Our pipeline crews need an internal line-up clamp that drives itself along inside the pipe, runs on compressed air, and holds two pipe ends round and in line while the root is welded. It's for one pipe only: 377 x 10.5 mm in 12 m lengths, with a bore of 356 mm, give or take 1.6. I want 600 kN of clamping force in all. It should grip each pipe within 50 mm of the joint and leave at least 12 mm of bare wall under the root.

It should travel at 0.5 m/s and make a full 12 m move on level ground on air that it carries. It also has to climb 15 degrees, where the air line can stay on. Site compressors give 12.5 to 15 bar. No electrics inside the pipe. If the air fails, it mustn't let go of a pipe or roll away, and it has to stop by itself at the open end. If it dies in there, the crew will winch it out with up to 5 kN. They work it from the far end of the next pipe with the reach rods they already have, which fit a 32 mm jaw with a 16 mm pin; a strong man puts 50 N m on one. Expect rain, scale and 70 °C next to preheated ends. Keep it under 2.1 m long, for the pickup bed, and under 190 kg with whatever it's parked on.

We'll build about 40 a year, and I'd like parts and labour under 11,000 euros each. We're a machining and welding shop with two fitters. There's no money for casting patterns or big dies.

---

**Forcing the pipe round**

600 kN is 300 kN for each pipe end. The crew's air, regulated to 0.9 to 1.0 MPa, is all I have to make it with. The bore can be as small as 354.4 mm, and the shoes must retract well clear of it.

I start with the shoes. With eight in a row, each presses with 37.5 kN. A direct piston for that would need 37,500 / 0.9 = 41,700 mm², a bore of 230 mm per shoe, which is hopeless. A cone with a constant ratio of 13 would do it from one central piston, but 24.6 mm of shoe travel then costs 320 mm of piston stroke in each row. That is 275 mm more than I end up with, twice over, and the machine passes 2.3 m.

A toggle gives the ratio only where I need it. Eight links of 59 mm run from a sliding hub to eight push rods. At rest they lean 48 mm off square, and after 45 mm of stroke only 3 mm. The shoes go from 309 to 358.4 mm across. A 180 mm piston gives 25,450 mm² x 0.9 = 22.9 kN. Without friction the last position multiplies that by 58.9 / 3, nearly 20; I count on about 13, which makes 300 kN. That is an estimate still to be tested.

The price is that the force falls quickly away from the end of the stroke. In a bore 0.5 mm narrower than the one it is set for, the links stop at a lean of 6.2 mm or more, and at 0.9 MPa a row gives at most 22.9 x 58.7 / 6.2 = 217 kN, even without friction. In one 1.6 mm narrower I expect only about 110 kN a row, and in one 3.2 mm narrower only about 85 kN. So each shoe sits on a shim of 0.2 to 3 mm, chosen for the widest end in a lot of pipe.

Eight shoes is also what the hub can hold. Its pins are 29 mm long on a radius of 44 mm; with ten, neighbours would meet at 44 x tan 18° = 14.3 mm from their middles, less than half a pin. Each link bush carries 37,500 / (16 x 15) = 156 MPa with air at 0.9 MPa, and 173 MPa with air at 1.0, while it swings its last few degrees. I buy bushes lined with PTFE fabric, good for 180 MPa swinging, and they need no grease. Links, hub and push rods are 42CrMo4.

One C45 head, turned from thick tube, carries both rows, 46 mm apart. The shoes are 30 mm wide, so 16 mm stays bare under the root, and their far edges lie 38 mm from the joint. The cylinders stand back to back on the head's two faces, and all their pieces are the same front and rear.

Glands and pistons are aluminium. In steel they would add about 15 kg, most of my margin on mass. Aluminium grows more than the steel barrel, by about 0.12 mm on this diameter from 20 to 80 °C, so the wear band starts with 0.2 mm of play.

**Getting along the pipe**

The moving machine weighs about 160 kg, so 15 degrees takes 410 N before any rolling drag. A driven axle carrying half the weight grips with roughly 380 N at a friction of 0.5, which isn't enough. I therefore press one rubber-treaded wheel up against the crown and let four free rollers run below. A 63 mm air cylinder pulls with 2,800 mm² x 0.95 = 2.7 kN on a lever of about 114 mm. That is 300 N m on the arm and 2.2 kN at the wheel. The wheel touches almost above the rear rollers, so hardly any of this force reaches the front ones.

A bought vane motor with a planetary head gives 29 N m at 135 rpm. Two roller chains, 15:15 and 15:25, turn that into 81 rpm and about 45 N m after losses. On a 120 mm wheel this is 0.51 m/s and 750 N. Motor, countershaft and wheel all ride on the arm, so the chain centres never change as it swings. The countershaft is also the arm's pivot.

A level move takes 24 s x 4.1 l/s = 98 litres of free air, and 4 more for brake and pilots. A 14 litre tank, emptied to 0.3 MPa, gives about 111 litres from 12.5 bar. A hard climb uses 10 l/s, which would need at least 31 litres of tank and 550 mm more length. That breaks the 2.1 m limit, so on slopes the line stays live. The tank is stock 219 x 10 seamless tube. At the relief valve's 1.65 MPa its hoop stress is only 16 MPa; the rest of the wall is for rust, and for weight at the tail.

**Stopping, holding and letting go**

A spring spreads two rubber pads against the wall with 1.5 kN each, and air draws them in. Lost air therefore stops the machine. The toggles stop short of dead centre and don't lock themselves, so a check valve on each cylinder cover traps the air behind the piston.

The reach rod turns a spindle whose cam presses one of four pilot valves: rear row only, both rows out, both rows in, travel. A 6 mm dowel at 18 mm radius ends the turn; 50 N m puts 2.8 kN on it, or 98 MPa in shear and about 390 MPa in bending, which a hardened pin bears.

For the open end I use a feeler that trails on the crown 144 mm ahead of the joint. When it flies up it shuts a valve that only a hand on the reach rod can open again. At 0.5 m/s the brake's 0.15 s costs 75 mm; with valve delay and braking I expect 125 mm. The operator then creeps the last 20 mm.

A second air line along the reach rod can draw both rows in when everything else is dead. The brake has no hand release, because one could be left on by mistake. A dead machine is towed against the pads' friction, at most about 1.8 kN, and about 1.2 kN more if the wheel is still pressed up.

**Air past the weld, and building it**

Plastic tube can't lie bare under a root weld. The four main lines cross in ducts drilled through the head, and seven thin PTFE pilot tubes share two open passages.

The cost aim and the lack of patterns settle the structure. The nose is eight laser-cut ribs welded between a ring and a turned boss, where a cast cone would have to repay its pattern over 40 machines a year. The frame is square tube and bar. Only the treads and brake pads need moulds, and those are small. The tank's dished dome has to come from a firm that owns the tools for it, which is still to be found.

The fitters build the head with both rows first, then slide the nose cage over one cylinder and the front frame over the other. The rear frame, with tank and drive arm, is finished on its own bench. Its 20 mm bars plug 100 mm into the front frame's tubes, and the screws of the valve shelf and roller brackets lock the joint. Shoes and shims go on last, from outside, with one screw each, so they can be changed on site.

**Against the brief**

- Clamping force, 600 kN: met by estimate only in the bore that the shims suit. At 0.8 MPa it would be 530 kN or less, so the regulator is one that never gives less than 0.9 MPa, nor more than the 1.0 MPa that the valves can take. The link bushes then carry up to 156 x 1.0 / 0.9 = 173 MPa of their 180, to be checked on a first row, as the toggle's ratio is an estimate. Missed in narrower ends: with shims for 357.6 mm, about 220 kN at 356 mm and about 170 kN in the narrowest. Sorting pipe by bore won't mend this, as half a millimetre already costs over a quarter of the force. Before release the buyer must say whether 170 kN will do for those ends; if not, the toggles must give way to a drive that keeps a ratio of 13 over the last 2 mm of shoe travel and still fits between the rows. The model doesn't have such a drive yet. How much bore one set of shims covers is to be measured on a first row.
- Round and in line: not shown; the step and ovality left at the joint are to be measured on first pipes, narrow ends included.
- Grip and bare wall: met, 38 mm of 50, or 43 with the joint 5 mm off the middle, and 16 mm for 12.
- Speed: 0.51 m/s for 0.5, at the motor's rated 135 rpm. On the level it gets only 0.2 MPa; its curve must show that speed there, or the chain ratio must change.
- 12 m on carried air: 102 litres needed, 111 available at the lowest supply. To be tested, as the margin is thin.
- 15 degree climb: 410 N of 750 N; drag to be tested.
- No electrics: met.
- Air failure: on 15 degrees the pads hold with a friction of only 410 / 3,000 = 0.14, and trapped air holds the rows; leakage over a long weld to be tested.
- Stop at the open end: to be tested; only 20 mm is in hand.
- 5 kN tow: met; uphill the drag is 1.8 + 1.2 + 0.4 = 3.4 kN, and at 5 kN the spindle's thinnest neck, 9.4 mm, sees 72 MPa, where C45 bears 300.
- Reach rod: fit met, 32 mm jaw and 16 mm pin. Strength missed: 50 N m presses the blade's flats with about 220 MPa on average and 440 at their edges, where the C45 spindle bears 300 and the S355 blade 355. Both must change to quenched and tempered 42CrMo4, which bears 650 or more; the model doesn't have this yet.
- 70 °C: piston play remains at 80 °C; to be tested beside a weld. PA12 tube keeps only about half its cold rating, and carries 10 and 15 bar: its maker must confirm it hot, or it must change.
- Rain and scale: rods have wipers and shoes have scale slots, but the 6003 bearings must be specified sealed; to be tested.
- Length: met, 1,825 mm of 2,100.
- Mass: my budget is 157 kg with stands, but the pieces add up nearer 170 kg. To be weighed against 190 kg.
- Cost: not costed; parts and labour are to be priced against 11,000 euros before release. Laser-cut plate, stock tube, repeated row parts and bought valves serve it.

design.py (build123d, millimetres) builds the pieces and their assembly, and ends with product, the parts list, where each made piece names the folder of its shop programs. Its other words: bodies: what moves as one, the first standing still; joins: how the copies of a body hold; joints: a tree, each at 0 in the pose drawn; stops: copies that meet at the end of a range; loops: pins that close a linkage; couples: gears, screws, belts and cables; followers: pushed along until they touch; cables: drawn only; order: each copy with the way it comes from, and how far; show: about six seconds of the product at work; yearly: how many are made in a year; spec: the ratings, loads, sizes and flows of such a product; drives: what moves each axis. Part 1 of 4:

FILE: design.py
"""Self-propelled pneumatic internal line-up clamp for 377 x 10.5 pipe, on its two stands.

Sizes are in the clamp's own frame, CENTRE: x runs along the pipe toward the nose, from the weld plane, heights are
from the clamp's axis, angles round it from the top toward +y. A turned piece is a list of (diameter, z[, chamfer]).
"""
import math

from build123d import *


AXIS_H = 190  # the axis above the floor
FIT = 0.05  # running or locating play, off the shaft
PRESS = 0.05  # interference of a bronze bush
BUSH_FIT = 0.1  # off a shaft in such a bush, which closes by 0.04 as it goes in; plating takes 0.02 more
GRIP = 0.02  # a seat for a dowel or a bearing's outer ring is this much under size (N7)
G14, G38, PIPE_PITCH = 13.16, 16.66, 1.337  # ISO 228 G1/4 and G3/8 ports
G1, G1_PITCH = 33.25, 2.309  # ISO 228 G1
G14_CORE, G38_CORE, G1_CORE = 11.8, 15.25, 30.75
COARSE = {4: 0.7, 5: 0.8, 6: 1.0, 8: 1.25, 10: 1.5, 12: 1.75}
CLEAR = {4: 4.5, 5: 5.5, 6: 6.6, 8: 9, 10: 11, 12: 13}

# Head
SHOES = 8
SHOE_ANGLES = [(k + 0.5) * 360 / SHOES for k in range(SHOES)]
ROW_X = 23
HEAD_D, HEAD_X, BAND_X = 260, 62, 5
HEAD_BORE = 184
BUSH_D, BUSH_R, BUSH_L, ROD_PASS_D, WIPER_L = 36, 95, 28, 32, 5
TIE_R, TIE_L, TIE_DEPTH = 110, 160, 27  # length and depth
TIE_ANGLES = [k * 360 / SHOES for k in range(SHOES)]
TIE_SLEEVE_D = 18
RING_SCREW_R, RING_SCREW_DEPTH = 114, 12.5
RING_SCREW_ANGLES = [side * a for a in (22.5, 67.5, 157.5) for side in (1, -1)]
# Six ways cross the weld plane inside the head: two open passages for pilot tubes, and four ducts with a fitting at each end.
PASSAGE_D, PASSAGE_MOUTH, PASSAGE_R, PASSAGE_ANGLES = G14_CORE, 14, 119, (172, -172)
DUCTS = {"rear in": 8, "working": -8, "rear out": 143, "tank": -143}
DUCT_TAP, DUCT_FITTING_D, DUCT_FITTING_L = 12, 16, 50
RING_D, RING_T, RING_GAP = 296, 10, 1
RING_X = HEAD_X + RING_T

# Shoes and push rods
# Shoes, rollers and fins are made for one pipe, 377 x 10.5, whose ends are 356 +- 1.6 in the bore. The shoes overreach the widest
# of these by the pins' play and the stretch at full force. Shims of 0.2 to 3 set the reach to the widest end of a lot of pipe.
# A shoe's groove is as deep as its skirt: over the thickest shim, 3 of it still hold the rod's tongue.
PIPE_R, PIPE_TOLERANCE, SHOE_SQUEEZE = 178, 0.8, 0.45
SHOE_L, SHOE_W, SHOE_SEAT, SHOE_SKIRT, SHOE_TIP_DROP, SHOE_FLAT = 74, 30, 138, 6, 5, 32
SHOE_CUP_D, SHOE_FLOOR = 22, 8.5
SHOE_SLOT_U, SHOE_SLOT_W, SHOE_SLOT_L, SHOE_SLOT_FLOOR = 19, 6, 22, 10
SHOE_GROOVE_W, SHOE_GROOVE_PITCH = 3, 16
ROD_D, TONGUE_W, TONGUE_H, SHIM_T, ROD_TAP = 30, 20, SHOE_SKIRT + 1, 2, 18

# Toggles and cylinders
# The pins stand still in rod and hub; the links turn on them in PTFE-fabric bushes, which need no grease and swing under up to 173 MPa at full force.
LINK_L, LINK_R, LINK_T, LINK_SHANK, LINK_FILLET, LINK_BUSH_D = 59, 12.5, 15, 16, 6, 18
FORK_W, FORK_DEPTH, FORK_PIN_Z = 15.3, 25, 12
PIN_D, PIN_PRESS, ROD_PIN_L, HUB_PIN_L = 16, 0.03, 25, 29
HUB_D, HUB_T, HUB_PIN_R, HUB_PIN_Z, HUB_SLOT_R, HUB_SPIGOT_D, HUB_SPIGOT, HUB_SCREW_R = 95, 29, 44, 16, 31, 30, 3, 23
CAP_D, CAP_BORE, CAP_T, CAP_H, CAP_SLOT_W = 120, 108, 5, 24, 16
STAR_T, STAR_ARM_W, STAR_ROOT_R = 8, 16, 8
# The piston stops 3 short of dead centre. At 0.9 MPa a row presses with 300 kN in the bore that its shims are set to, with 110 kN
# in one that is 1.6 narrower, and with 85 kN in one that is 3.2 narrower.
LINK_LEAN, STROKE = 48, 45
HUB_X = ROW_X + LINK_LEAN
ROD_PIN_R = HUB_PIN_R + math.sqrt(LINK_L**2 - LINK_LEAN**2)
SHOE_LIFT = HUB_PIN_R + math.sqrt(LINK_L**2 - (LINK_LEAN - STROKE) ** 2) - ROD_PIN_R
SHOE_TOP = round(PIPE_R + PIPE_TOLERANCE + SHOE_SQUEEZE - SHOE_LIFT, 1)
ROD_R = ROD_PIN_R - FORK_PIN_Z
ROD_L = SHOE_SEAT - SHIM_T - ROD_R
BORE, BARREL_D, BARREL_L, SPIGOT_L = 180, 194, 89, 10
GLAND_X, GLAND_COLLAR, GLAND_L, GLAND_RECESS_D, GLAND_RECESS = 56, 42, 54, 136, 34
GLAND_PORT_Z, GLAND_PORT_A, GLAND_DUCT_R, DUCT_D = 31, -33, 80, 6
ROD_BUSH_D, ROD_BUSH_L, ROD_SEAL_Z, SPIGOT_SEAL_D = 34, 10, 48, 175.2
PISTON_T, PISTON_SEAL_Z, WEAR_BAND_Z, PISTON_RECESS, STEM_D, STEM_PITCH, STEM_SEAL_Z = 22, 6, 15, 6, 16, 1.5, 106
SEAL_W, ROD_SEAL_D, STEM_SEAL_D, STEM_SEAL_W, PISTON_SEAL_D, PISTON_SEAL_W, WEAR_BAND_D, WEAR_BAND_W = 4, 35, 12.8, 2.8, 171.4, 5.8, 176.8, 6.2  # grooves
# Beside the weld the aluminium piston grows more than its steel barrel; the wear band's groove is deep enough to leave it play when hot.
WEAR_BAND_T, WEAR_BAND_SPLIT = 1.5, 4  # the split in degrees
COVER_T, LOBE_R, LOBE_ROOT, COVER_PORT_R = 12, 11, 7, 36
COVER_RECESS_D, COVER_RECESS, NUT_POCKET_D, NUT_POCKET, NUT_WASHER_T = 100, 8, 32, 15.5, 3
BARREL_X = GLAND_X + GLAND_COLLAR
PISTON_X = GLAND_X + GLAND_L + STROKE
COVER_X = PISTON_X + PISTON_T
COVER_END = COVER_X + SPIGOT_L + COVER_T

# Nose cage
RIB_T, RIB_DEPTH, RIB_KNEE, RIB_BEND_R = 15, 22, 322, 212
BOSS_D, BOSS_X, BOSS_L, BOSS_BUSH_D, BOSS_BUSH_L = 56, 424, 101, 24, 20
FIN_T, FIN_X, FIN_END, FIN_FOOT, FIN_NOSE, FIN_TOP = 5, 80, 240, 128, 145, 166
FIN_ANGLES = (22.5, -22.5, 67.5, -67.5, 157.5, -157.5)
FIN_SCREWS = [(104, 137), (223, 137)]
WEB_T, WEB_X, WEB_SHOULDER, WEB_TOP, WEB_HOLE_R, WEB_HOLE = 10, 458, 90, 98, 74, 14
INLET_X, INLET_FOOT, INLET_SHOULDER, INLET_TOP, INLET_R, INLET_HOLE = 440, 78, 104, 108, 90, 17
CROSS_X, CROSS_T, CROSS_HALF, CROSS_Z, CROSS_H = 279, 20, 70, 92, 20
BLOCK_W, BLOCK_L, BLOCK_H, BLOCK_STEP, BLOCK_SHELF = 38, 62, 25, 25, 10
TRIP_X, TRIP_Z, TRIP_PIN_D, TRIP_Y, TRIP_T, TRIP_H, TRIP_REAR, TRIP_FRONT, TRIP_HOLE_X, TRIP_HOLE = 311, 102, 8, 27, 15, 10, 255, 395, 389, 3
TIE_BAR_X, TIE_BAR_W, TIE_BAR_T, TAIL_D, TAIL_LEGS, TAIL_DIP, TAIL_BEND_R = 345, 12, 6, 12, (60, 60), 10, 30
# The trip lever is the feeler for the pipe's end. Its tails trail on the crown 144 ahead of the weld plane. From 17 degrees up its heel
# holds the ride valve open; as the tails leave the pipe they fly up, and at 25 degrees the trip screw knocks the stop valve over.
TRIP_RIDING, TRIP_SWING, TRIP_SCREW_L, TRIP_SCREW_OUT, HEEL_W, HEEL_L = 21, 27, 16, 4, 10, 27
FEELER_ROD_D, FEELER_D, FEELER_L, FEELER_NOSE, FEELER_THREAD = 6, 20, 26, 18, (12, 1)
STOP_VALVE_X, STOP_VALVE_THREAD, STOP_NOSE_D, STOP_NOSE, STOP_PLUNGER_TOP, STOP_STROKE = 346.5, (16, 1.5), 14, 11, 17, 3
RIDE_Z, RIDE_LUG_R, RIDE_THREAD, RIDE_PLUNGER_D, RIDE_PLUNGER_TOP, RIDE_STROKE = 80, 11, (12, 1), 6, 29.5, 5.5
WIRE_X, GUIDE_D, GUIDE_WALL, GUIDE_BEND_R, GUIDE_TOP, GUIDE_FOOT, GUIDE_KNEE, GUIDE_END = 411, 8, 2, 15, -58, -96, 475, 510
WIRE_D, WIRE_STOP_D, WIRE_CRANK, TRIP_PIN_HOLE = 1.5, 8, 40, TRIP_PIN_D + 0.3
TRIP_TOP = CROSS_Z + CROSS_H + TRIP_H

# Clevis, spindle and controls
CLEVIS_D, CLEVIS_L, CLEVIS_SOCKET, CLEVIS_GAP, CLEVIS_THROAT, CLEVIS_FLAT, CLEVIS_FLAT_Z = 60, 104, 36, 32, 50, 44, 44
CLEVIS_PIN_D, CLEVIS_PIN_HOLE, CLEVIS_PIN_Z, CLEVIS_BOLT_Z, CLEVIS_BOLT_HOLE, CLEVIS_SEAT = 16, 16.5, 86, 20, 8.1, 27
CLEVIS_CLIP_D, CLEVIS_CLIP_T = 12, 1.3  # DIN 6799 12
WAVE_H = 0.7  # the wave washer as fitted, drawn flat
CLEVIS_X = BOSS_X + BOSS_L + WAVE_H
SPINDLE_D, SPINDLE_X, SPINDLE_L, SPINDLE_NECK, SPINDLE_FLATS, SPINDLE_TIP, SPINDLE_SWING = 20, 370, 190, 16, 13, 9, 90
BLADE_T, BLADE_HUB, BLADE_R, BLADE_A, STOP_R, STOP_D = 8, 27, 80, 28, 18, 6
CAM_X, CAM_T, CAM_R, CAM_LIFT, CAM_NOSE = 393, 10, 35, 3.5, 14
PILOT_ANGLES, PILOT_R, PILOT_L, PILOT_W, PILOT_T, PILOT_PORT_RS = (40, 85, -40, -85), 46, 32, 24, 28, (51, 60)
PILOT_SCREWS = [(-7.5, 71), (7.5, 71)]
DETENT_R, DETENT_D, DETENT_L, DETENT_BALL, DIMPLE_D = 26, 10, 23, 6, 5  # a dimple for neutral and for each pilot valve
# Pilot valves and detent stand on a plate in the cage. The spindle's tip centres it before its screws are tightened; their holes
# let it float 2.5 each way, for the welded cage.
PLATE_X, PLATE_T, PLATE_HUB_R, PLATE_ARM_R, PLATE_ARM_W, PLATE_BORE, PLATE_HOLE = 378, 5, 40, 70, 28, SPINDLE_TIP + 0.2, 13
PLATE_SCREWS, PLATE_WASHER_T = [(-15, -82), (15, -82)], 4
PLATE_WEB_RS, PLATE_WEB_TOP, RESCUE_Z, RESCUE_THREAD = (113, 134), (28, -68), -110, (12, 1)
TRAY_T, TRAY_L, TRAY_W, TRAY_Z, TRAY_REAR_H = 4, 169, 138, -48, 28
TRAY_SCREWS = [(-52, -24), (52, -24)]
REGULATOR_AT, ISLAND_AT, SELECTOR_AT, JOG_AT, VALVE_SCREW_PITCH = (265, -42), (268, 40), (331, -47), (335, -22), 36

# Frame
RAIL_Y, RAIL_Z, TUBE, TUBE_WALL, BAR, JOINT_X, PLUG_L = 104, 74, 25, 2, 20, -315, 100
BAR_Y = RAIL_Y - (TUBE - 2 * TUBE_WALL - BAR) / 2  # a rear rail lies on the inner wall of its tube
COLLAR_L, COLLAR_GAP = 74, 1  # on the upper rails, behind the joint
SHELF_SCREWS, PLUG_SCREWS = (-232, -268), (-228, -300)  # in the upper and the lower joints
END_X, END_D, END_T = -682, 270, 10
BRIDGE_X, BRIDGE_T, BRIDGE_TOP, BRIDGE_DEPTH, BRIDGE_HALF, BRIDGE_HOLE_D, BRIDGE_HOLE_Y = -297, 20, 123, 20, 84, 7, 20
TOP_BAR_W, TOP_BAR_H, TOP_BAR_X, TOP_HOLE_D, TOP_HOLE_X, TOP_HOLE_PITCH, TOP_HOLES = 16, 25, -300, 8, -238, 25, 6
SHELF_T, SHELF_L, SHELF_Z, SHELF_FLANGE = 5, 64, 47, 28
TRAVEL_VALVE_Y, LUBRICATOR_Y = 16, -62

# Tank
# The tank's wall allows for rust, and holds the tail down against the nose and 150 N of reach rod.
TANK_D, TANK_WALL, TANK_END, TANK_FLANGE = 219, 10, -1195, 10  # GB/T 8163 seamless tube
TANK_HEAD_T, TANK_NECK = 34, 12
# Both girth seams are V butts of 60 degrees, the closing one at the dome over a backing ring. They are tacked with a root gap of 2, which
# the weld's shrinkage takes up, and are drawn at that length, without their weld metal
BEVEL_ANGLE, ROOT_FACE, BACKING_T, BACKING_W = 30, 1, 3, 20
DOME_CROWN, DOME_KNUCKLE, DOME_H = TANK_D, 28, 58
GUSSET_L, GUSSET_T, GUSSET_TOE, GUSSET_SCALLOP = 90, 15, 14, 9
TANK_SCREW_R, TANK_SCREW_ANGLES = 120, (0, 90, 180, 270)
TANK_PORTS = [(-54, -70, G38), (76, -22, G14), (0, -92.5, G14)]  # outlet, relief valve, drain at the lowest point
PORT_HOLE, SIGHT_PLUG_HOLE = 26, 44  # in the end plate
TANK_X = END_X - END_T
SHELL_X = TANK_END + DOME_H
SHELL_L = TANK_X - TANK_HEAD_T - SHELL_X

# Drive arm: s runs from the pivot to the wheel, t up from that line
PIVOT_X, PIVOT_Z, ARM_ANGLE, ARM_SWING = -460, 32, 36, 24
WHEEL_S, MOTOR_S, ARM_END, ARM_TOP, ARM_BOTTOM, ARM_HALF, ARM_T = 161.2, -80.9, 192, 44, -30, 50, 12
TAKE_UP = 3  # axle and motor slide in slots, to take up their chains
STAY_AT, KEEPER_AT, LIFT_AT = (80, -12), (136, -5), (-44, -106)
ARM_COVER_S, ARM_COVER_T, ARM_COVER_SCREWS = (-45, 114), 2, (-32, 102)
BELLY_S, BELLY_T, BELLY_GAP, BELLY_SCREWS, GUARD_HALF = (-46, 36, 108), 3, 10, (46, 98), ARM_HALF - 1  # guards the wheel's chain
SHAFT_D, BEARING_D, BEARING_W, BEARING_LIP, SPACER_D, SPACER_BORE = 17, 35, 10, 31, 22, 17.25  # ISO 15 6003
# The countershaft is the arm's pivot, and turns under its whole load. Outside the hangers' bearings it is turned down to SHAFT_D.
COUNTER_D, PIVOT_BEARING_D, PIVOT_BEARING_W, PIVOT_LIP, PIVOT_SPACER_D, PIVOT_SPACER_BORE = 25, 42, 9, 38, 30, 25.25  # ISO 15 6905
HANGER_T, HANGER_R, HANGER_SCREWS, HANGER_EDGE = 15, 28, (-482, -416), 12
MOTOR_D, MOTOR_FLANGE_D, MOTOR_FLANGE_T, MOTOR_PCD, MOTOR_BACK, GUARD_PCD = 60, 94, 8, 78, 40, 48
GUARD_Y, GUARD_R, GUARD_T, GUARD_H = -115, 35, 1.5, 25
GUARD_BACK_T, GUARD_PLAY, TAB_W, TAB_H, TAB_SCREW_Z = 4, 0.2, 16, 14, 15
CHAIN_PITCH, CHAIN_ROLLER, CHAIN_H, CHAIN_INNER, CHAIN_W = 9.525, 6.35, 8.2, 5.72, 13  # ISO 606 06B-1
SMALL_TEETH, LARGE_TEETH, TOOTH_W, SPROCKET_L, SPROCKET_HUB, KEY_W, KEY_L = 15, 25, 5, 20, 32, 5, 18  # DIN 6885 B keys
CENTRE_HUB, CENTRE_NECK = 40, 35  # the centre sprocket's hub is necked to clear the chain's plates
WHEEL_D, RIM_D, WHEEL_GAP, WHEEL_HALF, WHEEL_BOSS, WHEEL_SPIGOT, WHEEL_PCD, WHEEL_CUP = 120, 90, 8, 48, 64, 37, 52, 20
THIN_SPACER, KEEPER_T, END_WASHER_T = 5, 3, 2
# The arm's near bearing locates it; the far one slides in its seat, clear of the lip. Both lips are measured from the plates' inner faces.
# The wheel's bearings are pressed in by both rings until they meet their spacer, and then stand clear of the hubs' lips by the same play.
SEAT_D, END_PLAY, LEAD_IN = BEARING_D - GRIP, 0.5, 0.5
HANGER_Y = BAR_Y - HANGER_T / 2
ARM_BEARING_Y = ARM_HALF + ARM_T - PIVOT_BEARING_W
SHORT_SPACER = HANGER_Y - ARM_HALF - ARM_T
END_SPACER = HANGER_T - PIVOT_BEARING_W
CENTRE_SPROCKET_L = ARM_BEARING_Y - SHORT_SPACER + TOOTH_W / 2
LONG_SPACER = ARM_BEARING_Y - TOOTH_W / 2
WHEEL_SPACER = 2 * (WHEEL_HALF - BEARING_W)
WHEEL_LIP_Y = (WHEEL_SPACER - END_PLAY) / 2
STACK_Y = HANGER_Y + HANGER_T
SPROCKET_Y = -STACK_Y - SPROCKET_L
SHAFT_L = STACK_Y - SPROCKET_Y - 1
LIFT_BASE_X, LIFT_BASE_Z, EYE_T, LIFT_EYE_T, LUG_T, LUG_R = -655, -54, 15, 30, 5, 14
INNER_SPACER = ARM_HALF - LIFT_EYE_T / 2 - END_PLAY

# Brake
BRAKE_X, BRAKE_Y, BRAKE_Z, BRAKE_SWING, LEVER_R, LEVER_T, LEVER_L, LEVER_GAP = -130, 114, -30, 12, 12, 5, 158, 16
PAD_S, PAD_L, PAD_H, PAD_CROWN, PAD_OUT, PAD_SCREW_PITCH, CARRIER_T, EAR = 142, 86, 48, 6, 38, 32, 6, 30
PIVOT_PIN_D, PIVOT_HOLE, CLIP_D, CLIP_T = 12, 12.2, 9, 1.1  # DIN 6799 9
BRAKE_STOP_S, BRAKE_STOP_T, BRAKE_STROKE = 22, 5, 58
PIN_GRIP = LEVER_GAP + 2 * LEVER_T + 0.3

# Rollers and stands
ROLLER_D, ROLLER_W, ROLLER_V, BRACKET_T, BRACKET_BEND, BRACKET_L, BRACKET_FOOT, BRACKET_H = 44, 15, 20.5, 6, 45, 150, 96, 28
ROLLER_CROWN, ROLLER_LEAN, ROLLER_EDGE = 100, 5, 1.5  # the tread is crowned, and leans so that its middle meets the pipe's wall
BRACKET_SCREW, BRACKET_DROP, BRACKET_TAP, BRACKET_WASHER_T = 12, 5, 14.5, 1.6
REAR_BRACKET_X = -465
STAND_XS, STAND_T, STAND_TOP_HALF, STAND_HALF, STAND_HOLE, STAND_HOLE_AT = (-50, -662), 8, 124, 184, 50, (115, -148)
STAND_LIP, STAND_PLAY = 8, 1
FOOT_L, FOOT_W, FOOT_T = 380, 80, 6


def sin(a):
    return math.sin(math.radians(a))


def cos(a):
    return math.cos(math.radians(a))


def polar(r, a):
    """(y, z) at radius r, a degrees from the top."""
    return r * sin(a), r * cos(a)


def pitch_radius(teeth):
    return CHAIN_PITCH / 2 / sin(180 / teeth)


def outline(section):
    """The (radius, z) corners of a turned section, with its chamfers cut."""
    corners, points = [Vector(p[0] / 2, p[1]) for p in section], []
    for k, (p, corner) in enumerate(zip(section, corners)):
        ends = (corners[k - 1], corners[(k + 1) % len(corners)])
        points += [corner + (end - corner).normalized() * p[2] for end in ends] if len(p) > 2 else [corner]
    return [(p.X, p.Y) for p in points]


def half_section(section):
    with BuildSketch(Plane.XZ) as sketch:
        Polygon(*outline(section), align=None)
    return sketch.sketch


def sleeve(bore, d, length, edge=None):
    e = (edge,) if edge else ()
    return [(bore, 0, *e), (d, 0, *e), (d, length, *e), (bore, length, *e)]


def groove(d, root, z, width):
    return [(d, z - width / 2), (root, z - width / 2), (root, z + width / 2), (d, z + width / 2)]


def turned(section):
    with BuildPart() as part:
        revolve(half_section(section), Axis.Z)
    return part.part


def wrapped(circles):
    """The outline drawn taut round (x, y, radius), listed anticlockwise; radius 0 is a corner."""
    normals = [math.degrees(math.atan2(b[1] - a[1], b[0] - a[0]) - math.acos((a[2] - b[2]) / math.dist(a[:2], b[:2])))
               for a, b in zip(circles, circles[1:] + circles[:1])]
    with BuildSketch() as sketch:
        with BuildLine():
            for k, (a, b) in enumerate(zip(circles, circles[1:] + circles[:1])):
                if a[2]:
                    CenterArc(a[:2], a[2], normals[k - 1], (normals[k] - normals[k - 1]) % 360)
                Line(*[(c[0] + c[2] * cos(normals[k]), c[1] + c[2] * sin(normals[k])) for c in (a, b)])
        make_face()
    return sketch.sketch


UP, DOWN = (Align.CENTER, Align.CENTER, Align.MIN), (Align.CENTER, Align.CENTER, Align.MAX)


def drilled(d, depth):
    Cylinder(d / 2, depth, align=DOWN, mode=Mode.SUBTRACT)


def countersunk(d, mouth):
    Cone(d / 2, mouth / 2, (mouth - d) / 2, align=DOWN, mode=Mode.SUBTRACT)


def tapped(size, depth):
    """A blind thread, with its core hole 2 pitches deeper."""
    drilled(size, depth)
    drilled(round(size - COARSE[size], 1), depth + 2 * COARSE[size])


def facing(origin, z_dir, x_dir=None):
    return Location(Plane(origin, x_dir=x_dir, z_dir=z_dir))


def hexagon(flats, z0, z1, mode=Mode.ADD):
    with BuildSketch(Plane.XY.offset(z0)) as sketch:
        RegularPolygon(flats / 2, 6, major_radius=False)
    extrude(sketch.sketch, z1 - z0, mode=mode)


def flange(sketch, y, x0, x1, t, angle, turn=0):
    """Bends the sketch up from a sheet's edge at y, inside radius t; turn = 180 takes the opposite edge."""
    side = Rot(0, 0, turn)
    with BuildSketch(Plane.XZ.offset(-y)) as edge:
        with Locations((x0, 0)):
            Rectangle(x1 - x0, t, align=Align.MIN)
    revolve(side * edge.sketch, Axis((0, y, 2 * t), (1, 0, 0)).located(side), angle)
    extrude(side * Pos(0, y + 2 * t * sin(angle), 2 * t * (1 - cos(angle))) * Rot(angle, 0, 0) * sketch, t)


# ---- Head, toggles and cylinders

HEAD = [(HEAD_BORE, -HEAD_X, 1), (HEAD_D, -HEAD_X, 1), *groove(HEAD_D, HEAD_D - 2, -BAND_X, 2), *groove(HEAD_D, HEAD_D - 2, BAND_X, 2),
        (HEAD_D, HEAD_X, 1), (HEAD_BORE, HEAD_X, 1)]
GUIDE_BUSH = sleeve(ROD_D, BUSH_D + PRESS, BUSH_L, 0.5)
PUSH_ROD = [(0, 0), (ROD_D - BUSH_FIT, 0, 1), (ROD_D - BUSH_FIT, ROD_L, 0.5), (0, ROD_L)]
ROD_PIN, HUB_PIN = [[(0, 0), (PIN_D, 0, 0.5), (PIN_D, length, 0.5), (0, length)] for length in (ROD_PIN_L, HUB_PIN_L)]
HUB = [(STEM_D, -HUB_SPIGOT, 0.5), (HUB_SPIGOT_D - FIT, -HUB_SPIGOT, 0.5), (HUB_SPIGOT_D - FIT, 0), (HUB_D, 0, 0.5), (HUB_D, HUB_T, 0.5), (STEM_D, HUB_T, 0.5)]
CAP_HOLE = STEM_D + 1
HUB_CAP = [(CAP_HOLE, 0, 0.5), (CAP_D, 0, 0.5), (CAP_D, CAP_H, 0.5), (CAP_BORE, CAP_H, 1), (CAP_BORE, CAP_T), (CAP_HOLE, CAP_T)]
STEM_X = HUB_X - HUB_PIN_Z
STEM_STEPS = (HUB_T + CAP_T, PISTON_X - STEM_X, PISTON_X + PISTON_T - PISTON_RECESS - STEM_X)
STEM_THREAD, STEM_RELIEF, STEM_SLOT_W, STEM_SLOT_DEPTH = 20, 13.7, 3, 2
STEM_L, HUB_THREAD = STEM_STEPS[2] + STEM_THREAD, STEM_STEPS[0] - 4
PISTON_ROD = [(0, 0), (STEM_D, 0, 1.2), (STEM_D, HUB_THREAD), (STEM_RELIEF, HUB_THREAD), (STEM_RELIEF, STEM_STEPS[0]),
              (ROD_D - FIT, STEM_STEPS[0], 0.5), (ROD_D - FIT, STEM_STEPS[1], 1), (STEM_D - FIT, STEM_STEPS[1]),
              *groove(STEM_D - FIT, STEM_SEAL_D, STEM_SEAL_Z, STEM_SEAL_W), (STEM_D - FIT, STEM_STEPS[2] - 4), (STEM_RELIEF, STEM_STEPS[2] - 4),
              (STEM_RELIEF, STEM_STEPS[2]), (STEM_D, STEM_STEPS[2]), (STEM_D, STEM_L, 1.2), (0, STEM_L)]
TIE_SLEEVE_L = COVER_X + SPIGOT_L - HEAD_X - 0.1  # the cover's lobes come down on the sleeves once the barrel is tight
TIE_SLEEVE = sleeve(CLEAR[12], TIE_SLEEVE_D, TIE_SLEEVE_L, 0.3)
GLAND = [(GLAND_RECESS_D, 0, 1), (HEAD_BORE - FIT, 0, 1), (HEAD_BORE - FIT, HEAD_X - GLAND_X), (BARREL_D, HEAD_X - GLAND_X, 0.5), (BARREL_D, GLAND_COLLAR, 0.5),
         (BORE - 2 * FIT, GLAND_COLLAR), *groove(BORE - 2 * FIT, SPIGOT_SEAL_D, GLAND_COLLAR + SPIGOT_L / 2, SEAL_W), (BORE - 2 * FIT, GLAND_COLLAR + SPIGOT_L, 1),
         (2 * ROD_D, GLAND_COLLAR + SPIGOT_L), (2 * ROD_D, GLAND_L, 0.5), (ROD_D + 0.3, GLAND_L, 0.5), *groove(ROD_D + 0.3, ROD_SEAL_D, ROD_SEAL_Z, SEAL_W)[::-1],
         (ROD_D + 0.3, GLAND_RECESS + ROD_BUSH_L), (ROD_BUSH_D, GLAND_RECESS + ROD_BUSH_L), (ROD_BUSH_D, GLAND_RECESS, 0.5), (GLAND_RECESS_D, GLAND_RECESS)]
BARREL = [(BORE, 0, 1.5), (BARREL_D, 0, 0.5), (BARREL_D, BARREL_L, 0.5), (BORE, BARREL_L, 1.5)]
PISTON_D, PISTON_CUP = BORE - 0.7, 40
PISTON = [(STEM_D, 0, 0.5), (PISTON_D, 0, 0.5), *groove(PISTON_D, PISTON_SEAL_D, PISTON_SEAL_Z, PISTON_SEAL_W), *groove(PISTON_D, WEAR_BAND_D, WEAR_BAND_Z, WEAR_BAND_W), (PISTON_D, PISTON_T, 0.5),
          (PISTON_CUP, PISTON_T, 0.5), (PISTON_CUP, PISTON_T - PISTON_RECESS), (STEM_D, PISTON_T - PISTON_RECESS, 0.5)]
COVER_D = 2 * (TIE_R + LOBE_R + 0.5)
COVER = [(0, NUT_POCKET), (NUT_POCKET_D, NUT_POCKET), (NUT_POCKET_D, COVER_RECESS), (COVER_RECESS_D, COVER_RECESS), (COVER_RECESS_D, 0, 0.5), (BORE - 2 * FIT, 0, 1), *groove(BORE - 2 * FIT, SPIGOT_SEAL_D, SPIGOT_L / 2, SEAL_W),
         (BORE - 2 * FIT, SPIGOT_L), (COVER_D, SPIGOT_L), (COVER_D, SPIGOT_L + COVER_T), (0, SPIGOT_L + COVER_T)]


def make_head():
    with BuildPart() as head:
        revolve(half_section(HEAD), Axis.Z)
        with Locations(*[facing((*polar(HEAD_D / 2, a), z), (*polar(1, a), 0)) for a in SHOE_ANGLES for z in (ROW_X, -ROW_X)]):
            drilled(BUSH_D, HEAD_D / 2 - BUSH_R)
            drilled(ROD_PASS_D, HEAD_D / 2 - ROD_PIN_R)
        for end in (1, -1):
            with Locations(*[facing((*polar(TIE_R, a), end * HEAD_X), (0, 0, end)) for a in TIE_ANGLES]):
                tapped(12, TIE_DEPTH)
            with Locations(*[facing((*polar(RING_SCREW_R, a), end * HEAD_X), (0, 0, end)) for a in RING_SCREW_ANGLES]):
                tapped(8, RING_SCREW_DEPTH)
            with Locations(*[facing((*polar(PASSAGE_R, a), end * HEAD_X), (0, 0, end)) for a in PASSAGE_ANGLES]):
                countersunk(PASSAGE_D, PASSAGE_MOUTH)
            with Locations(*[facing((*polar(PASSAGE_R, a), end * HEAD_X), (0, 0, end)) for a in DUCTS.values()]):
                drilled(G14, DUCT_TAP)
        with Locations(*[(*polar(PASSAGE_R, a), HEAD_X) for a in (*PASSAGE_ANGLES, *DUCTS.values())]):
            drilled(PASSAGE_D, 2 * HEAD_X)
    return head.part


def make_guide_bush():
    return turned(GUIDE_BUSH)


def make_push_rod():
    with BuildPart() as rod:
        revolve(half_section(PUSH_ROD), Axis.Z)
        Box(ROD_D, FORK_W, FORK_DEPTH, align=UP, mode=Mode.SUBTRACT)
        with Locations(facing((0, ROD_D / 2, FORK_PIN_Z), (0, 1, 0))):
            drilled(PIN_D - PIN_PRESS, ROD_D)
        with Locations(*[(0, side * (TONGUE_W - 2 * FIT + ROD_D) / 2, ROD_L) for side in (1, -1)]):
            Box(ROD_D, ROD_D, TONGUE_H, align=DOWN, mode=Mode.SUBTRACT)
        with Locations((0, 0, ROD_L)):
            tapped(10, ROD_TAP)
    return rod.part


def shoe_profile():
    centre = SHOE_TOP - SHOE_SEAT - PIPE_R
    shoulder = centre + math.sqrt(PIPE_R**2 - SHOE_L**2 / 4)
    with BuildSketch() as profile:
        with BuildLine():
            Polyline((-SHOE_L / 2, shoulder), (-SHOE_L / 2, -SHOE_SKIRT - SHOE_TIP_DROP), (-SHOE_FLAT / 2, -SHOE_SKIRT), (SHOE_FLAT / 2, -SHOE_SKIRT),
                     (SHOE_L / 2, -SHOE_SKIRT - SHOE_TIP_DROP), (SHOE_L / 2, shoulder))
            ThreePointArc((SHOE_L / 2, shoulder), (0, SHOE_TOP - SHOE_SEAT), (-SHOE_L / 2, shoulder))
        make_face()
        fillet(profile.vertices().filter_by(lambda v: abs(v.X) > SHOE_FLAT), 2)
    return profile.sketch


def make_shoe():
    with BuildPart() as shoe:
        extrude(shoe_profile(), SHOE_W / 2, both=True)
        with Locations(facing((0, 0, 0), (0, 1, 0), (1, 0, 0))):
            Box(TONGUE_W, SHOE_W, SHOE_SKIRT, align=DOWN, mode=Mode.SUBTRACT)
            Cylinder(CLEAR[10] / 2, SHOE_W, align=UP, mode=Mode.SUBTRACT)
        with BuildSketch(Plane.XZ.offset(-SHOE_FLOOR)):
            Circle(SHOE_CUP_D / 2)
        extrude(amount=-SHOE_W, mode=Mode.SUBTRACT)
        with BuildSketch(Plane.XZ.offset(-SHOE_SLOT_FLOOR)):  # scale slots part the two pressure pads from the middle
            with GridLocations(2 * SHOE_SLOT_U, 0, 2, 1):
                SlotOverall(SHOE_SLOT_L, SHOE_SLOT_W, rotation=90)
            with GridLocations(SHOE_L / 2 + SHOE_SLOT_U, SHOE_GROOVE_PITCH, 2, 2):  # and grooves lead from them to the tips
                Rectangle(SHOE_L / 2 - SHOE_SLOT_U, SHOE_GROOVE_W)
        extrude(amount=-SHOE_W, mode=Mode.SUBTRACT)
    return shoe.part


def make_shim():
    with BuildPart() as shim:
        with BuildSketch():
            RectangleRounded(ROD_D - 4, TONGUE_W - 0.5, 3)
            Circle(CLEAR[10] / 2, mode=Mode.SUBTRACT)
        extrude(amount=SHIM_T)
    return shim.part


def make_link():
    with BuildPart() as link:
        with BuildSketch() as plan:
            Rectangle(LINK_L, LINK_SHANK)
            with GridLocations(LINK_L, 0, 2, 1):
                Circle(LINK_R)
            fillet(plan.vertices().filter_by(lambda v: abs(abs(v.Y) - LINK_SHANK / 2) < 0.01), LINK_FILLET)
            with GridLocations(LINK_L, 0, 2, 1):
                Circle(LINK_BUSH_D / 2, mode=Mode.SUBTRACT)
        extrude(amount=LINK_T)
    return link.part


def make_rod_pin():
    return turned(ROD_PIN)


def make_hub_pin():
    return turned(HUB_PIN)


HUB_SCREWS = [polar(HUB_SCREW_R, a) for a in TIE_ANGLES[::2]]


def sunk_head(d):
    return 2.24 * d  # ISO 10642


def make_hub():
    """Each link has a slot in the rim, and its pin a round-bottomed seat across it that takes the thrust in solid metal."""
    with BuildPart() as hub:
        revolve(half_section(HUB), Axis.Z)
        for a in SHOE_ANGLES:
            with BuildSketch(Plane((0, 0, HUB_PIN_Z), x_dir=(*polar(1, a), 0), z_dir=(*polar(1, a + 90), 0))):
                with Locations((HUB_PIN_R + PIN_D / 2, 0)):
                    SlotCenterToCenter(PIN_D, PIN_D)
            extrude(amount=HUB_D / 2, both=True, mode=Mode.SUBTRACT)
        with PolarLocations(HUB_SLOT_R, SHOES, SHOE_ANGLES[0]):
            Box(HUB_D / 2, FORK_W, HUB_T, align=(Align.MIN, Align.CENTER, Align.MIN), mode=Mode.SUBTRACT)
        with Locations(*[(*at, HUB_T) for at in HUB_SCREWS]):
            drilled(CLEAR[6], HUB_T)
    return hub.part


def make_hub_cap():
    """Its skirt keeps the pins in their seats, and draws the shoes in."""
    with BuildPart() as cap:
        revolve(half_section(HUB_CAP), Axis.Z)
        with Locations((0, 0, CAP_T)), PolarLocations(CAP_BORE / 2, SHOES, SHOE_ANGLES[0]):
            Box(CAP_SLOT_W, CAP_SLOT_W, CAP_H, align=UP, mode=Mode.SUBTRACT)
        with Locations(*[facing((*at, 0), (0, 0, -1)) for at in HUB_SCREWS]):
            drilled(CLEAR[6], CAP_T)
            countersunk(CLEAR[6], sunk_head(6))
    return cap.part


STAR_D = HEAD_BORE - BUSH_FIT


def star_plan(d):
    with BuildSketch() as plan:
        with PolarLocations(0, SHOES // 2, angular_range=180):
            Rectangle(2 * d, STAR_ARM_W)
        fillet(plan.vertices().filter_by(lambda v: math.hypot(v.X, v.Y) < d / 2), STAR_ROOT_R)
        Circle(d / 2, mode=Mode.INTERSECT)
        Circle(HUB_SPIGOT_D / 2, mode=Mode.SUBTRACT)
    return plan.sketch


def make_guide_star():
    """Its arms slide in the head's bore between the push rods, and keep side loads off the piston rod"""
    with BuildPart() as star:
        extrude(star_plan(STAR_D), STAR_T)
        with Locations(*[(*at, STAR_T) for at in HUB_SCREWS]):
            drilled(6, STAR_T)
    return star.part


def make_tie_sleeve():
    return turned(TIE_SLEEVE)


def make_piston_rod():
    with BuildPart() as rod:
        revolve(half_section(PISTON_ROD), Axis.Z)
        with Locations((0, 0, STEM_L)):  # a blade screws the rod into the hub, and holds it against the piston's nut
            Box(STEM_D, STEM_SLOT_W, STEM_SLOT_DEPTH, align=DOWN, mode=Mode.SUBTRACT)
    return rod.part


GLAND_PORT_TAP, GLAND_PORT_DEPTH = 13, 21


def make_gland():
    with BuildPart() as gland:
        revolve(half_section(GLAND), Axis.Z)
        with Locations(facing((*polar(BARREL_D / 2, GLAND_PORT_A), GLAND_PORT_Z), (*polar(1, GLAND_PORT_A), 0))):
            drilled(G14, GLAND_PORT_TAP)
            drilled(G14_CORE, GLAND_PORT_DEPTH)
        with Locations((*polar(GLAND_DUCT_R, GLAND_PORT_A), GLAND_L)):
            drilled(DUCT_D, GLAND_L - GLAND_PORT_Z)
    return gland.part


def make_barrel():
    return turned(BARREL)


def make_piston():
    return turned(PISTON)


def cover_plan(gap=0):
    with BuildSketch() as plan:
        Circle(BARREL_D / 2 + gap)
        with PolarLocations(TIE_R - LOBE_R, SHOES):
            SlotCenterToCenter(2 * LOBE_R, 2 * (LOBE_R + gap))
        fillet(plan.vertices().filter_by(lambda v: abs(math.hypot(v.X, v.Y) - BARREL_D / 2 - gap) < 0.01), LOBE_ROOT - gap)
    return plan.sketch


TRAY_TAP = 10.5


def make_cover():
    with BuildPart() as cover:
        revolve(half_section(COVER), Axis.Z)
        with BuildSketch(Plane.XY.offset(SPIGOT_L)):
            Circle(COVER_D)
            add(cover_plan(), mode=Mode.SUBTRACT)
            with PolarLocations(TIE_R, SHOES):
                Circle(CLEAR[12] / 2)
        extrude(amount=COVER_T, mode=Mode.SUBTRACT)
        with Locations((0, COVER_PORT_R, SPIGOT_L + COVER_T)):
            drilled(G14, SPIGOT_L + COVER_T)
        with Locations(*[(*at, SPIGOT_L + COVER_T) for at in TRAY_SCREWS]):
            tapped(8, TRAY_TAP)
    return cover.part


def make_ring():
    """Slides over the cylinder's cover, and is the same at both ends of the head."""
    with BuildPart() as ring:
        with BuildSketch():
            Circle(RING_D / 2)
            add(cover_plan(RING_GAP), mode=Mode.SUBTRACT)
            for a in (*PASSAGE_ANGLES, *DUCTS.values()):
                notch = 360 / SHOES * round(a * SHOES / 360)
                with Locations(Pos(*polar(PASSAGE_R, a)) * Rot(0, 0, 90 - notch) * Pos(-PASSAGE_D, 0)):
                    SlotCenterToCenter(2 * PASSAGE_D, DUCT_FITTING_D + 2, mode=Mode.SUBTRACT)
            with Locations(*[polar(RING_SCREW_R, a) for a in RING_SCREW_ANGLES]):
                Circle(CLEAR[8] / 2, mode=Mode.SUBTRACT)
        extrude(amount=RING_T)
    return ring.part


# ---- Nose cage and controls

RIB_INNER = RING_D / 2 - RIB_DEPTH
BOSS = [(BOSS_BUSH_D, 0, 0.5), (BOSS_D, 0, 1), (BOSS_D, BOSS_L, 2), (BOSS_BUSH_D, BOSS_L, 0.5)]
BOSS_BUSH = sleeve(SPINDLE_D, BOSS_BUSH_D + PRESS, BOSS_BUSH_L, 0.4)
SPINDLE_THREAD, SPINDLE_RELIEF, SPINDLE_FLAT_Z, SPINDLE_STEP = (10, 24), 9.4, CAM_X + 4 - SPINDLE_X, BOSS_X - SPINDLE_X
SPINDLE = [(0, 0), (SPINDLE_TIP, 0, 1), (SPINDLE_TIP, SPINDLE_THREAD[0]), (12, SPINDLE_THREAD[0], 1.2), (12, SPINDLE_THREAD[1]), (SPINDLE_RELIEF, SPINDLE_THREAD[1]), (SPINDLE_RELIEF, SPINDLE_FLAT_Z),
           (SPINDLE_NECK - 0.2, SPINDLE_FLAT_Z, 0.5), (SPINDLE_NECK - 0.2, SPINDLE_STEP), (SPINDLE_D - BUSH_FIT, SPINDLE_STEP, 0.3), (SPINDLE_D - BUSH_FIT, SPINDLE_L, 1), (0, SPINDLE_L)]
CAM_SPACER = sleeve(SPINDLE_NECK, 24, BOSS_X - BLADE_T - CAM_X - CAM_T, 0.3)
CLEVIS = [(SPINDLE_D, 0, 0.5), (CLEVIS_D, 0, 4), (CLEVIS_D, CLEVIS_L, 4), (0, CLEVIS_L), (0, CLEVIS_SOCKET), (SPINDLE_D, CLEVIS_SOCKET)]
STOP_DEPTH, STOP_L = 18, 24  # the stop takes 50 N m on the reach rod


def make_rib():
    centre = RING_D / 2 - RIB_BEND_R
    tips = [(RIB_KNEE + math.sqrt(r**2 - (BOSS_D / 2 - centre) ** 2), BOSS_D / 2) for r in (RIB_BEND_R, RIB_BEND_R - RIB_DEPTH)]
    with BuildPart() as rib:
        with BuildSketch():
            with BuildLine():
                Polyline((RIB_KNEE, RIB_INNER), (RING_X, RIB_INNER), (RING_X, RING_D / 2), (RIB_KNEE, RING_D / 2))
                RadiusArc((RIB_KNEE, RING_D / 2), tips[0], RIB_BEND_R)
                Line(*tips)
                RadiusArc((RIB_KNEE, RIB_INNER), tips[1], RIB_BEND_R - RIB_DEPTH)
            make_face()
            with Locations(*FIN_SCREWS):
                Circle(3, mode=Mode.SUBTRACT)
        extrude(amount=RIB_T)
    return rib.part


def make_nose_boss():
    with BuildPart() as boss:
        revolve(half_section(BOSS), Axis.Z)
        with Locations(facing((0, -STOP_R, 0), (0, 0, -1))):
            drilled(STOP_D - GRIP, STOP_DEPTH + 1.5)
            drilled(STOP_D - 0.2, STOP_DEPTH + 2)
    return boss.part


def make_boss_bush():
    return turned(BOSS_BUSH)


def make_guide_fin():
    with BuildPart() as fin:
        with BuildSketch():
            add(wrapped([(FIN_X + 2, FIN_FOOT + 2, 2), (FIN_END - 2, FIN_FOOT + 2, 2), (FIN_END - 2, FIN_NOSE - 2, 2), (FIN_X + 4, FIN_TOP - 3, 4)]))
            with Locations(*FIN_SCREWS):
                Circle(CLEAR[6] / 2, mode=Mode.SUBTRACT)
        extrude(amount=FIN_T)
    return fin.part


def on_rib(r, side):
    """(y, z) on the upper (-1) or lower (1) face of the top rib."""
    a = SHOE_ANGLES[0]
    return r * sin(a) + side * RIB_T / 2 * cos(a), r * cos(a) - side * RIB_T / 2 * sin(a)


def nose_web(foot, shoulder, top, hole_r, hole):
    (y0, z0), (y1, z1) = foot, on_rib(shoulder, -1)
    with BuildPart() as web:
        with BuildSketch():
            add(wrapped([(-y0, z0, 0), (y0, z0, 0), (y1, z1, 0), (0, hole_r, top - hole_r), (-y1, z1, 0)]))
            with Locations((0, hole_r)):
                Circle(hole / 2, mode=Mode.SUBTRACT)
        extrude(amount=WEB_T)
    return web.part


def make_lifting_web():
    return nose_web(on_rib((BOSS_D / 2 - RIB_T / 2 * sin(SHOE_ANGLES[0])) / cos(SHOE_ANGLES[0]), -1), WEB_SHOULDER, WEB_TOP, WEB_HOLE_R, WEB_HOLE)


def make_inlet_web():
    return nose_web(on_rib(INLET_FOOT, -1), INLET_SHOULDER, INLET_TOP, INLET_R, INLET_HOLE)


def make_plate_web():
    """Carries the pilot plate and the rescue coupler, between the two lowest ribs"""
    half = [PLATE_WEB_TOP, *[(y, -z) for y, z in (on_rib(r, -1) for r in PLATE_WEB_RS)]]
    with BuildPart() as web:
        with BuildSketch():
            Polygon(*[(-y, z) for y, z in half], *half[::-1], align=None)
            with Locations(*PLATE_SCREWS):
                Circle(8 / 2, mode=Mode.SUBTRACT)
            with Locations((0, RESCUE_Z)):
                Circle(CLEAR[RESCUE_THREAD[0]] / 2, mode=Mode.SUBTRACT)
        extrude(amount=WEB_T)
    return web.part


def make_cross_bar():
    top = CROSS_Z + CROSS_H
    half = [(CROSS_HALF, CROSS_Z), (CROSS_HALF, top + 4), on_rib(RIB_INNER + 8, 1), on_rib(RIB_INNER, 1), on_rib(RIB_INNER, -1), on_rib(RIB_INNER - 7, -1)[:1] + (top,)]
    with BuildPart() as bar:
        with BuildSketch():
            Polygon(*half, *[(-y, z) for y, z in half[::-1]], align=None)
            add(wrapped([(TRIP_Y, RIDE_Z, RIDE_LUG_R), (TRIP_Y, CROSS_Z, RIDE_LUG_R)]))  # a lug for the ride valve
            with Locations((TRIP_Y, RIDE_Z)):
                Circle(RIDE_THREAD[0] / 2, mode=Mode.SUBTRACT)
        extrude(amount=CROSS_T)
        with Locations(facing((-TRIP_Y, top, CROSS_T / 2), (0, 1, 0))):
            drilled(FEELER_THREAD[0], CROSS_H)
    return bar.part


BLOCK_X, BLOCK_Z = CROSS_X + CROSS_T, CROSS_Z + CROSS_H - BLOCK_H


def make_lever_block():
    with BuildPart() as block:
        Box(BLOCK_L, BLOCK_W, BLOCK_H, align=(Align.MIN, Align.CENTER, Align.MIN))
        with Locations((BLOCK_STEP, 0, BLOCK_SHELF)):  # the trip tie comes down here
            Box(BLOCK_L, BLOCK_W, BLOCK_H, align=(Align.MIN, Align.CENTER, Align.MIN), mode=Mode.SUBTRACT)
        with Locations(facing((TRIP_X - BLOCK_X, BLOCK_W / 2, TRIP_Z - BLOCK_Z), (0, 1, 0))):
            drilled(TRIP_PIN_D - GRIP, BLOCK_W)
        with Locations((STOP_VALVE_X - BLOCK_X, 0, BLOCK_SHELF)):
            drilled(STOP_VALVE_THREAD[0], BLOCK_SHELF)
    return block.part


def make_trip_bar():
    with BuildPart() as bar:
        with BuildSketch():
            with Locations((TRIP_REAR - TRIP_X, TRIP_TOP - TRIP_H - TRIP_Z)):
                Rectangle(TRIP_FRONT - TRIP_REAR, TRIP_H, align=Align.MIN)
            add(wrapped([(0, 0, 10), (24, TRIP_TOP - TRIP_H - TRIP_Z + 1, 0), (-10, TRIP_TOP - TRIP_H - TRIP_Z + 1, 0)]))
            add(wrapped([(0, 0, HEEL_W / 2), (*polar(HEEL_L, 180 - TRIP_RIDING), HEEL_W / 2)]))  # the heel hangs plumb while the tails ride
            Circle(TRIP_PIN_HOLE / 2, mode=Mode.SUBTRACT)
        extrude(amount=TRIP_T)
        with Locations(facing((TRIP_HOLE_X - TRIP_X, TRIP_TOP - TRIP_Z, TRIP_T / 2), (0, 1, 0))):
            drilled(TRIP_HOLE, TRIP_H)
    return bar.part


TIE_BAR_L = 2 * TRIP_Y + 6


def make_trip_tie():
    with BuildPart() as tie:
        Box(TIE_BAR_W, TIE_BAR_L, TIE_BAR_T, align=UP)
        with Locations((0, 0, TIE_BAR_T)):
            drilled(6, TIE_BAR_T)
    return tie.part

def make_trip_tail():
    with BuildPart() as tail:
        with BuildLine(Plane.XZ):
            Line((0, 0), (TAIL_LEGS[0], 0))
            knee = JernArc((TAIL_LEGS[0], 0), (1, 0), TAIL_BEND_R, -TAIL_DIP)
            Line(knee @ 1, knee @ 1 + (knee % 1) * TAIL_LEGS[1])
        with BuildSketch(Plane.YZ):
            Circle(TAIL_D / 2)
        sweep()
    return tail.part


GUIDE_Z = -(BOSS_D + GUIDE_D) / 2
GUIDE_CORNERS = [(WIRE_X, 0, GUIDE_TOP), (WIRE_X, 0, GUIDE_FOOT), (GUIDE_KNEE, 0, GUIDE_Z), (GUIDE_END, 0, GUIDE_Z)]


def make_wire_guide():
    """Leads the stop wire down from the blade's crank and out under the boss"""
    with BuildPart() as guide:
        with BuildLine():
            FilletPolyline(*GUIDE_CORNERS, radius=GUIDE_BEND_R)
        with BuildSketch(Plane(GUIDE_CORNERS[0])):
            Circle(GUIDE_D / 2)
            Circle(GUIDE_D / 2 - GUIDE_WALL, mode=Mode.SUBTRACT)
        sweep()
    return guide.part


def make_spindle():
    with BuildPart() as spindle:
        revolve(half_section(SPINDLE), Axis.Z)
        with Locations(*[(0, side * (SPINDLE_FLATS - 0.2 + SPINDLE_NECK) / 2, SPINDLE_STEP) for side in (1, -1)]):
            Box(SPINDLE_D, SPINDLE_NECK, SPINDLE_STEP - SPINDLE_FLAT_Z, align=DOWN, mode=Mode.SUBTRACT)
        with Locations(facing((0, SPINDLE_D / 2, CLEVIS_X + CLEVIS_BOLT_Z - SPINDLE_X), (0, 1, 0))):
            drilled(CLEVIS_BOLT_HOLE, SPINDLE_D)
    return spindle.part


def flatted_hole():
    with BuildSketch() as hole:
        Circle(SPINDLE_NECK / 2)
        Rectangle(SPINDLE_D, SPINDLE_FLATS, mode=Mode.INTERSECT)
    return hole.sketch


def make_blade():
    slot_w = STOP_D + 0.5
    reach = SPINDLE_SWING - math.degrees((slot_w - STOP_D) / 2 / STOP_R)
    with BuildPart() as blade:
        with BuildSketch():
            Circle(BLADE_HUB)
            for side in (1, -1):
                add(wrapped([(0, 0, BLADE_HUB - 4), (*polar(BLADE_R - 3, side * BLADE_A), 3)]))
            add(wrapped([(0, 0, BLADE_HUB - 4), (0, -WIRE_CRANK, WIRE_STOP_D + 4)]))  # the stop wire pulls this crank down, and the spindle to neutral
            with Locations((0, -WIRE_CRANK)):
                Circle(CLEAR[WIRE_STOP_D] / 2, mode=Mode.SUBTRACT)
            add(flatted_hole(), mode=Mode.SUBTRACT)
            with BuildLine(mode=Mode.PRIVATE):
                track = CenterArc((0, 0), STOP_R, 270 - reach, 2 * reach)
            SlotArc(track, slot_w, mode=Mode.SUBTRACT)
        extrude(amount=BLADE_T)
    return blade.part


DIMPLES = [polar(DETENT_R, 180 - a) for a in (0, *PILOT_ANGLES)]


def make_cam():
    with BuildPart() as cam:
        with BuildSketch():
            add(wrapped([(0, 0, CAM_R), (0, CAM_R + CAM_LIFT - CAM_NOSE, CAM_NOSE)]))
            add(flatted_hole(), mode=Mode.SUBTRACT)
        extrude(amount=CAM_T)
        with Locations(*[facing((*at, 0), (0, 0, -1)) for at in DIMPLES]):
            countersunk(0, DIMPLE_D)
    return cam.part


def make_cam_spacer():
    return turned(CAM_SPACER)


CLEVIS_SPOT_D = 20


def make_clevis():
    with BuildPart() as clevis:
        revolve(half_section(CLEVIS), Axis.Z)
        with BuildSketch(Plane.XZ):
            with Locations((0, CLEVIS_L)):
                SlotOverall(2 * (CLEVIS_L - CLEVIS_THROAT), CLEVIS_GAP, rotation=90)
        extrude(amount=CLEVIS_D, both=True, mode=Mode.SUBTRACT)
        with Locations(*[(0, side * (CLEVIS_FLAT + CLEVIS_D) / 2, CLEVIS_FLAT_Z) for side in (1, -1)]):
            Box(CLEVIS_D, CLEVIS_D, CLEVIS_L, align=UP, mode=Mode.SUBTRACT)
        with Locations(facing((CLEVIS_D / 2, 0, CLEVIS_PIN_Z), (1, 0, 0))):
            drilled(CLEVIS_PIN_HOLE, CLEVIS_D)
        with Locations(facing((0, CLEVIS_D / 2, CLEVIS_BOLT_Z), (0, 1, 0))):
            drilled(CLEVIS_SPOT_D, CLEVIS_D / 2 - CLEVIS_SEAT)
            drilled(CLEVIS_BOLT_HOLE, CLEVIS_D / 2)
            drilled(8, CLEVIS_D)
    return clevis.part


def headed_pin(d, grip, clip_d, clip_t):
    return [(0, -3), (d + 6, -3, 0.5), (d + 6, 0), (d, 0), *groove(d, clip_d, grip + clip_t / 2 + 0.025, clip_t + 0.05), (d, grip + 4, 0.8), (0, grip + 4)]


CLEVIS_GRIP = CLEVIS_D + 0.3
CLEVIS_PIN = headed_pin(CLEVIS_PIN_D, CLEVIS_GRIP, CLEVIS_CLIP_D, CLEVIS_CLIP_T)


def make_clevis_pin():
    return turned(CLEVIS_PIN)


PILOT_TAPS = [(u * cos(a) + r * sin(a), r * cos(a) - u * sin(a)) for a in PILOT_ANGLES for u, r in PILOT_SCREWS]
DETENT_TAP = (0, -DETENT_R)
STUB, STUB_WALL, STUB_PLAY = 10, 2, 1  # a push-in socket stands this far out


def stub_hole(d):
    """The radius of a hole that clears the socket for a tube of this diameter."""
    return d / 2 + STUB_WALL + STUB_PLAY


def make_pilot_plate():
    with BuildPart() as plate:
        with BuildSketch():
            Circle(PLATE_HUB_R)
            add(wrapped([(0, 0, PLATE_ARM_W), *[(*at, PLATE_ARM_W / 2) for at in PLATE_SCREWS]]))
            for a in PILOT_ANGLES:
                add(wrapped([(*polar(r, a), PLATE_ARM_W / 2) for r in (0, PLATE_ARM_R)]))
                add(wrapped([(*polar(r, a), stub_hole(4)) for r in PILOT_PORT_RS]), mode=Mode.SUBTRACT)
            Circle(PLATE_BORE / 2, mode=Mode.SUBTRACT)
            with Locations(*PLATE_SCREWS):
                Circle(PLATE_HOLE / 2, mode=Mode.SUBTRACT)
            with Locations(*PILOT_TAPS):
                Circle(4 / 2, mode=Mode.SUBTRACT)
            with Locations(DETENT_TAP):
                Circle(DETENT_D / 2, mode=Mode.SUBTRACT)
        extrude(amount=PLATE_T)
    return plate.part


def on_tray(at, x=0, y=0):
    """A point of the valve that stands at this place, in the tray's floor."""
    return -at[1] - y, at[0] + x - COVER_END


def tray_floor():
    with BuildSketch() as floor:
        with Locations((0, 2 * TRAY_T)):
            Rectangle(TRAY_W, TRAY_L - 2 * TRAY_T, align=(Align.CENTER, Align.MIN))
        fillet(floor.vertices().group_by(Axis.Y)[-1], 5)
        with Locations(*[on_tray(at, side * VALVE_SCREW_PITCH / 2) for at in (REGULATOR_AT, ISLAND_AT, SELECTOR_AT, JOG_AT) for side in (1, -1)]):
            Circle(CLEAR[5] / 2, mode=Mode.SUBTRACT)
        for at, ports in ((REGULATOR_AT, REGULATOR_PORTS), (ISLAND_AT, ISLAND_PORTS)):
            for (x, y, z), _, d in ports.values():
                if z == 0:
                    with Locations(on_tray(at, x, y)):
                        Circle(stub_hole(d), mode=Mode.SUBTRACT)
        add(wrapped([(*on_tray(SELECTOR_AT, *SELECTOR_PORTS[name][0][:2]), stub_hole(4)) for name in ("astern", "pressure")]), mode=Mode.SUBTRACT)
    return floor.sketch


def tray_rear():
    with BuildSketch() as rear:
        Rectangle(TRAY_W, TRAY_REAR_H, align=(Align.CENTER, Align.MIN))
        fillet(rear.vertices().group_by(Axis.Y)[-1], 5)
        with Locations(*[(y, z - TRAY_Z - 2 * TRAY_T) for y, z in TRAY_SCREWS]):
            Circle(CLEAR[8] / 2, mode=Mode.SUBTRACT)
    return rear.sketch


def make_valve_tray():
    with BuildPart() as tray:
        extrude(tray_floor(), TRAY_T)
        flange(tray_rear(), -2 * TRAY_T, -TRAY_W / 2, TRAY_W / 2, TRAY_T, 90, 180)
    return tray.part


# ---- Frame and tank

TUBE_L, TUBE_CORNER, BAR_CORNER = -RING_X - JOINT_X, 4, 2
BAR_L = JOINT_X + PLUG_L - END_X
BRACKET_SCREWS = (BRACKET_SCREW, BRACKET_SCREW + PLUG_SCREWS[0] - PLUG_SCREWS[1])
REAR_BRACKET_SCREWS = [REAR_BRACKET_X - s for s in BRACKET_SCREWS]


def square_tube(length, screws=()):
    with BuildPart() as rail:
        with BuildSketch(Plane.YZ):
            RectangleRounded(TUBE, TUBE, TUBE_CORNER)
            RectangleRounded(TUBE - 2 * TUBE_WALL, TUBE - 2 * TUBE_WALL, TUBE_CORNER - TUBE_WALL, mode=Mode.SUBTRACT)
        extrude(amount=length)
        for x in screws:
            with Locations(facing((x - JOINT_X, -TUBE / 2, 0), (0, -1, 0))):
                drilled(CLEAR[8], TUBE / 2)
    return rail.part


def make_upper_tube():
    return square_tube(TUBE_L, SHELF_SCREWS)


def make_lower_tube():
    return square_tube(TUBE_L, PLUG_SCREWS)


def make_rail_collar():
    return square_tube(COLLAR_L)


def rear_rail(screws, blind, upright):
    with BuildPart() as rail:
        with BuildSketch(Plane.YZ):
            RectangleRounded(BAR, BAR, BAR_CORNER)
        extrude(amount=BAR_L)
        with Locations(*[facing((x - END_X, -BAR / 2, 0), (0, -1, 0)) for x in screws]):
            drilled(8, BAR)
        for x in blind:
            with Locations(facing((x - END_X, -BAR / 2, 0), (0, -1, 0))):
                tapped(8, BRACKET_TAP)
        for x in upright:
            with Locations((x - END_X, 0, BAR / 2)):
                drilled(CLEAR[8], BAR)
    return rail.part


def make_upper_rail():
    return rear_rail(SHELF_SCREWS, (), HANGER_SCREWS)


def make_lower_rail():
    return rear_rail(PLUG_SCREWS, REAR_BRACKET_SCREWS, ())


BRIDGE_HOLES = [(side * BRIDGE_HOLE_Y, BRIDGE_TOP - BRIDGE_DEPTH / 2) for side in (1, -1)]
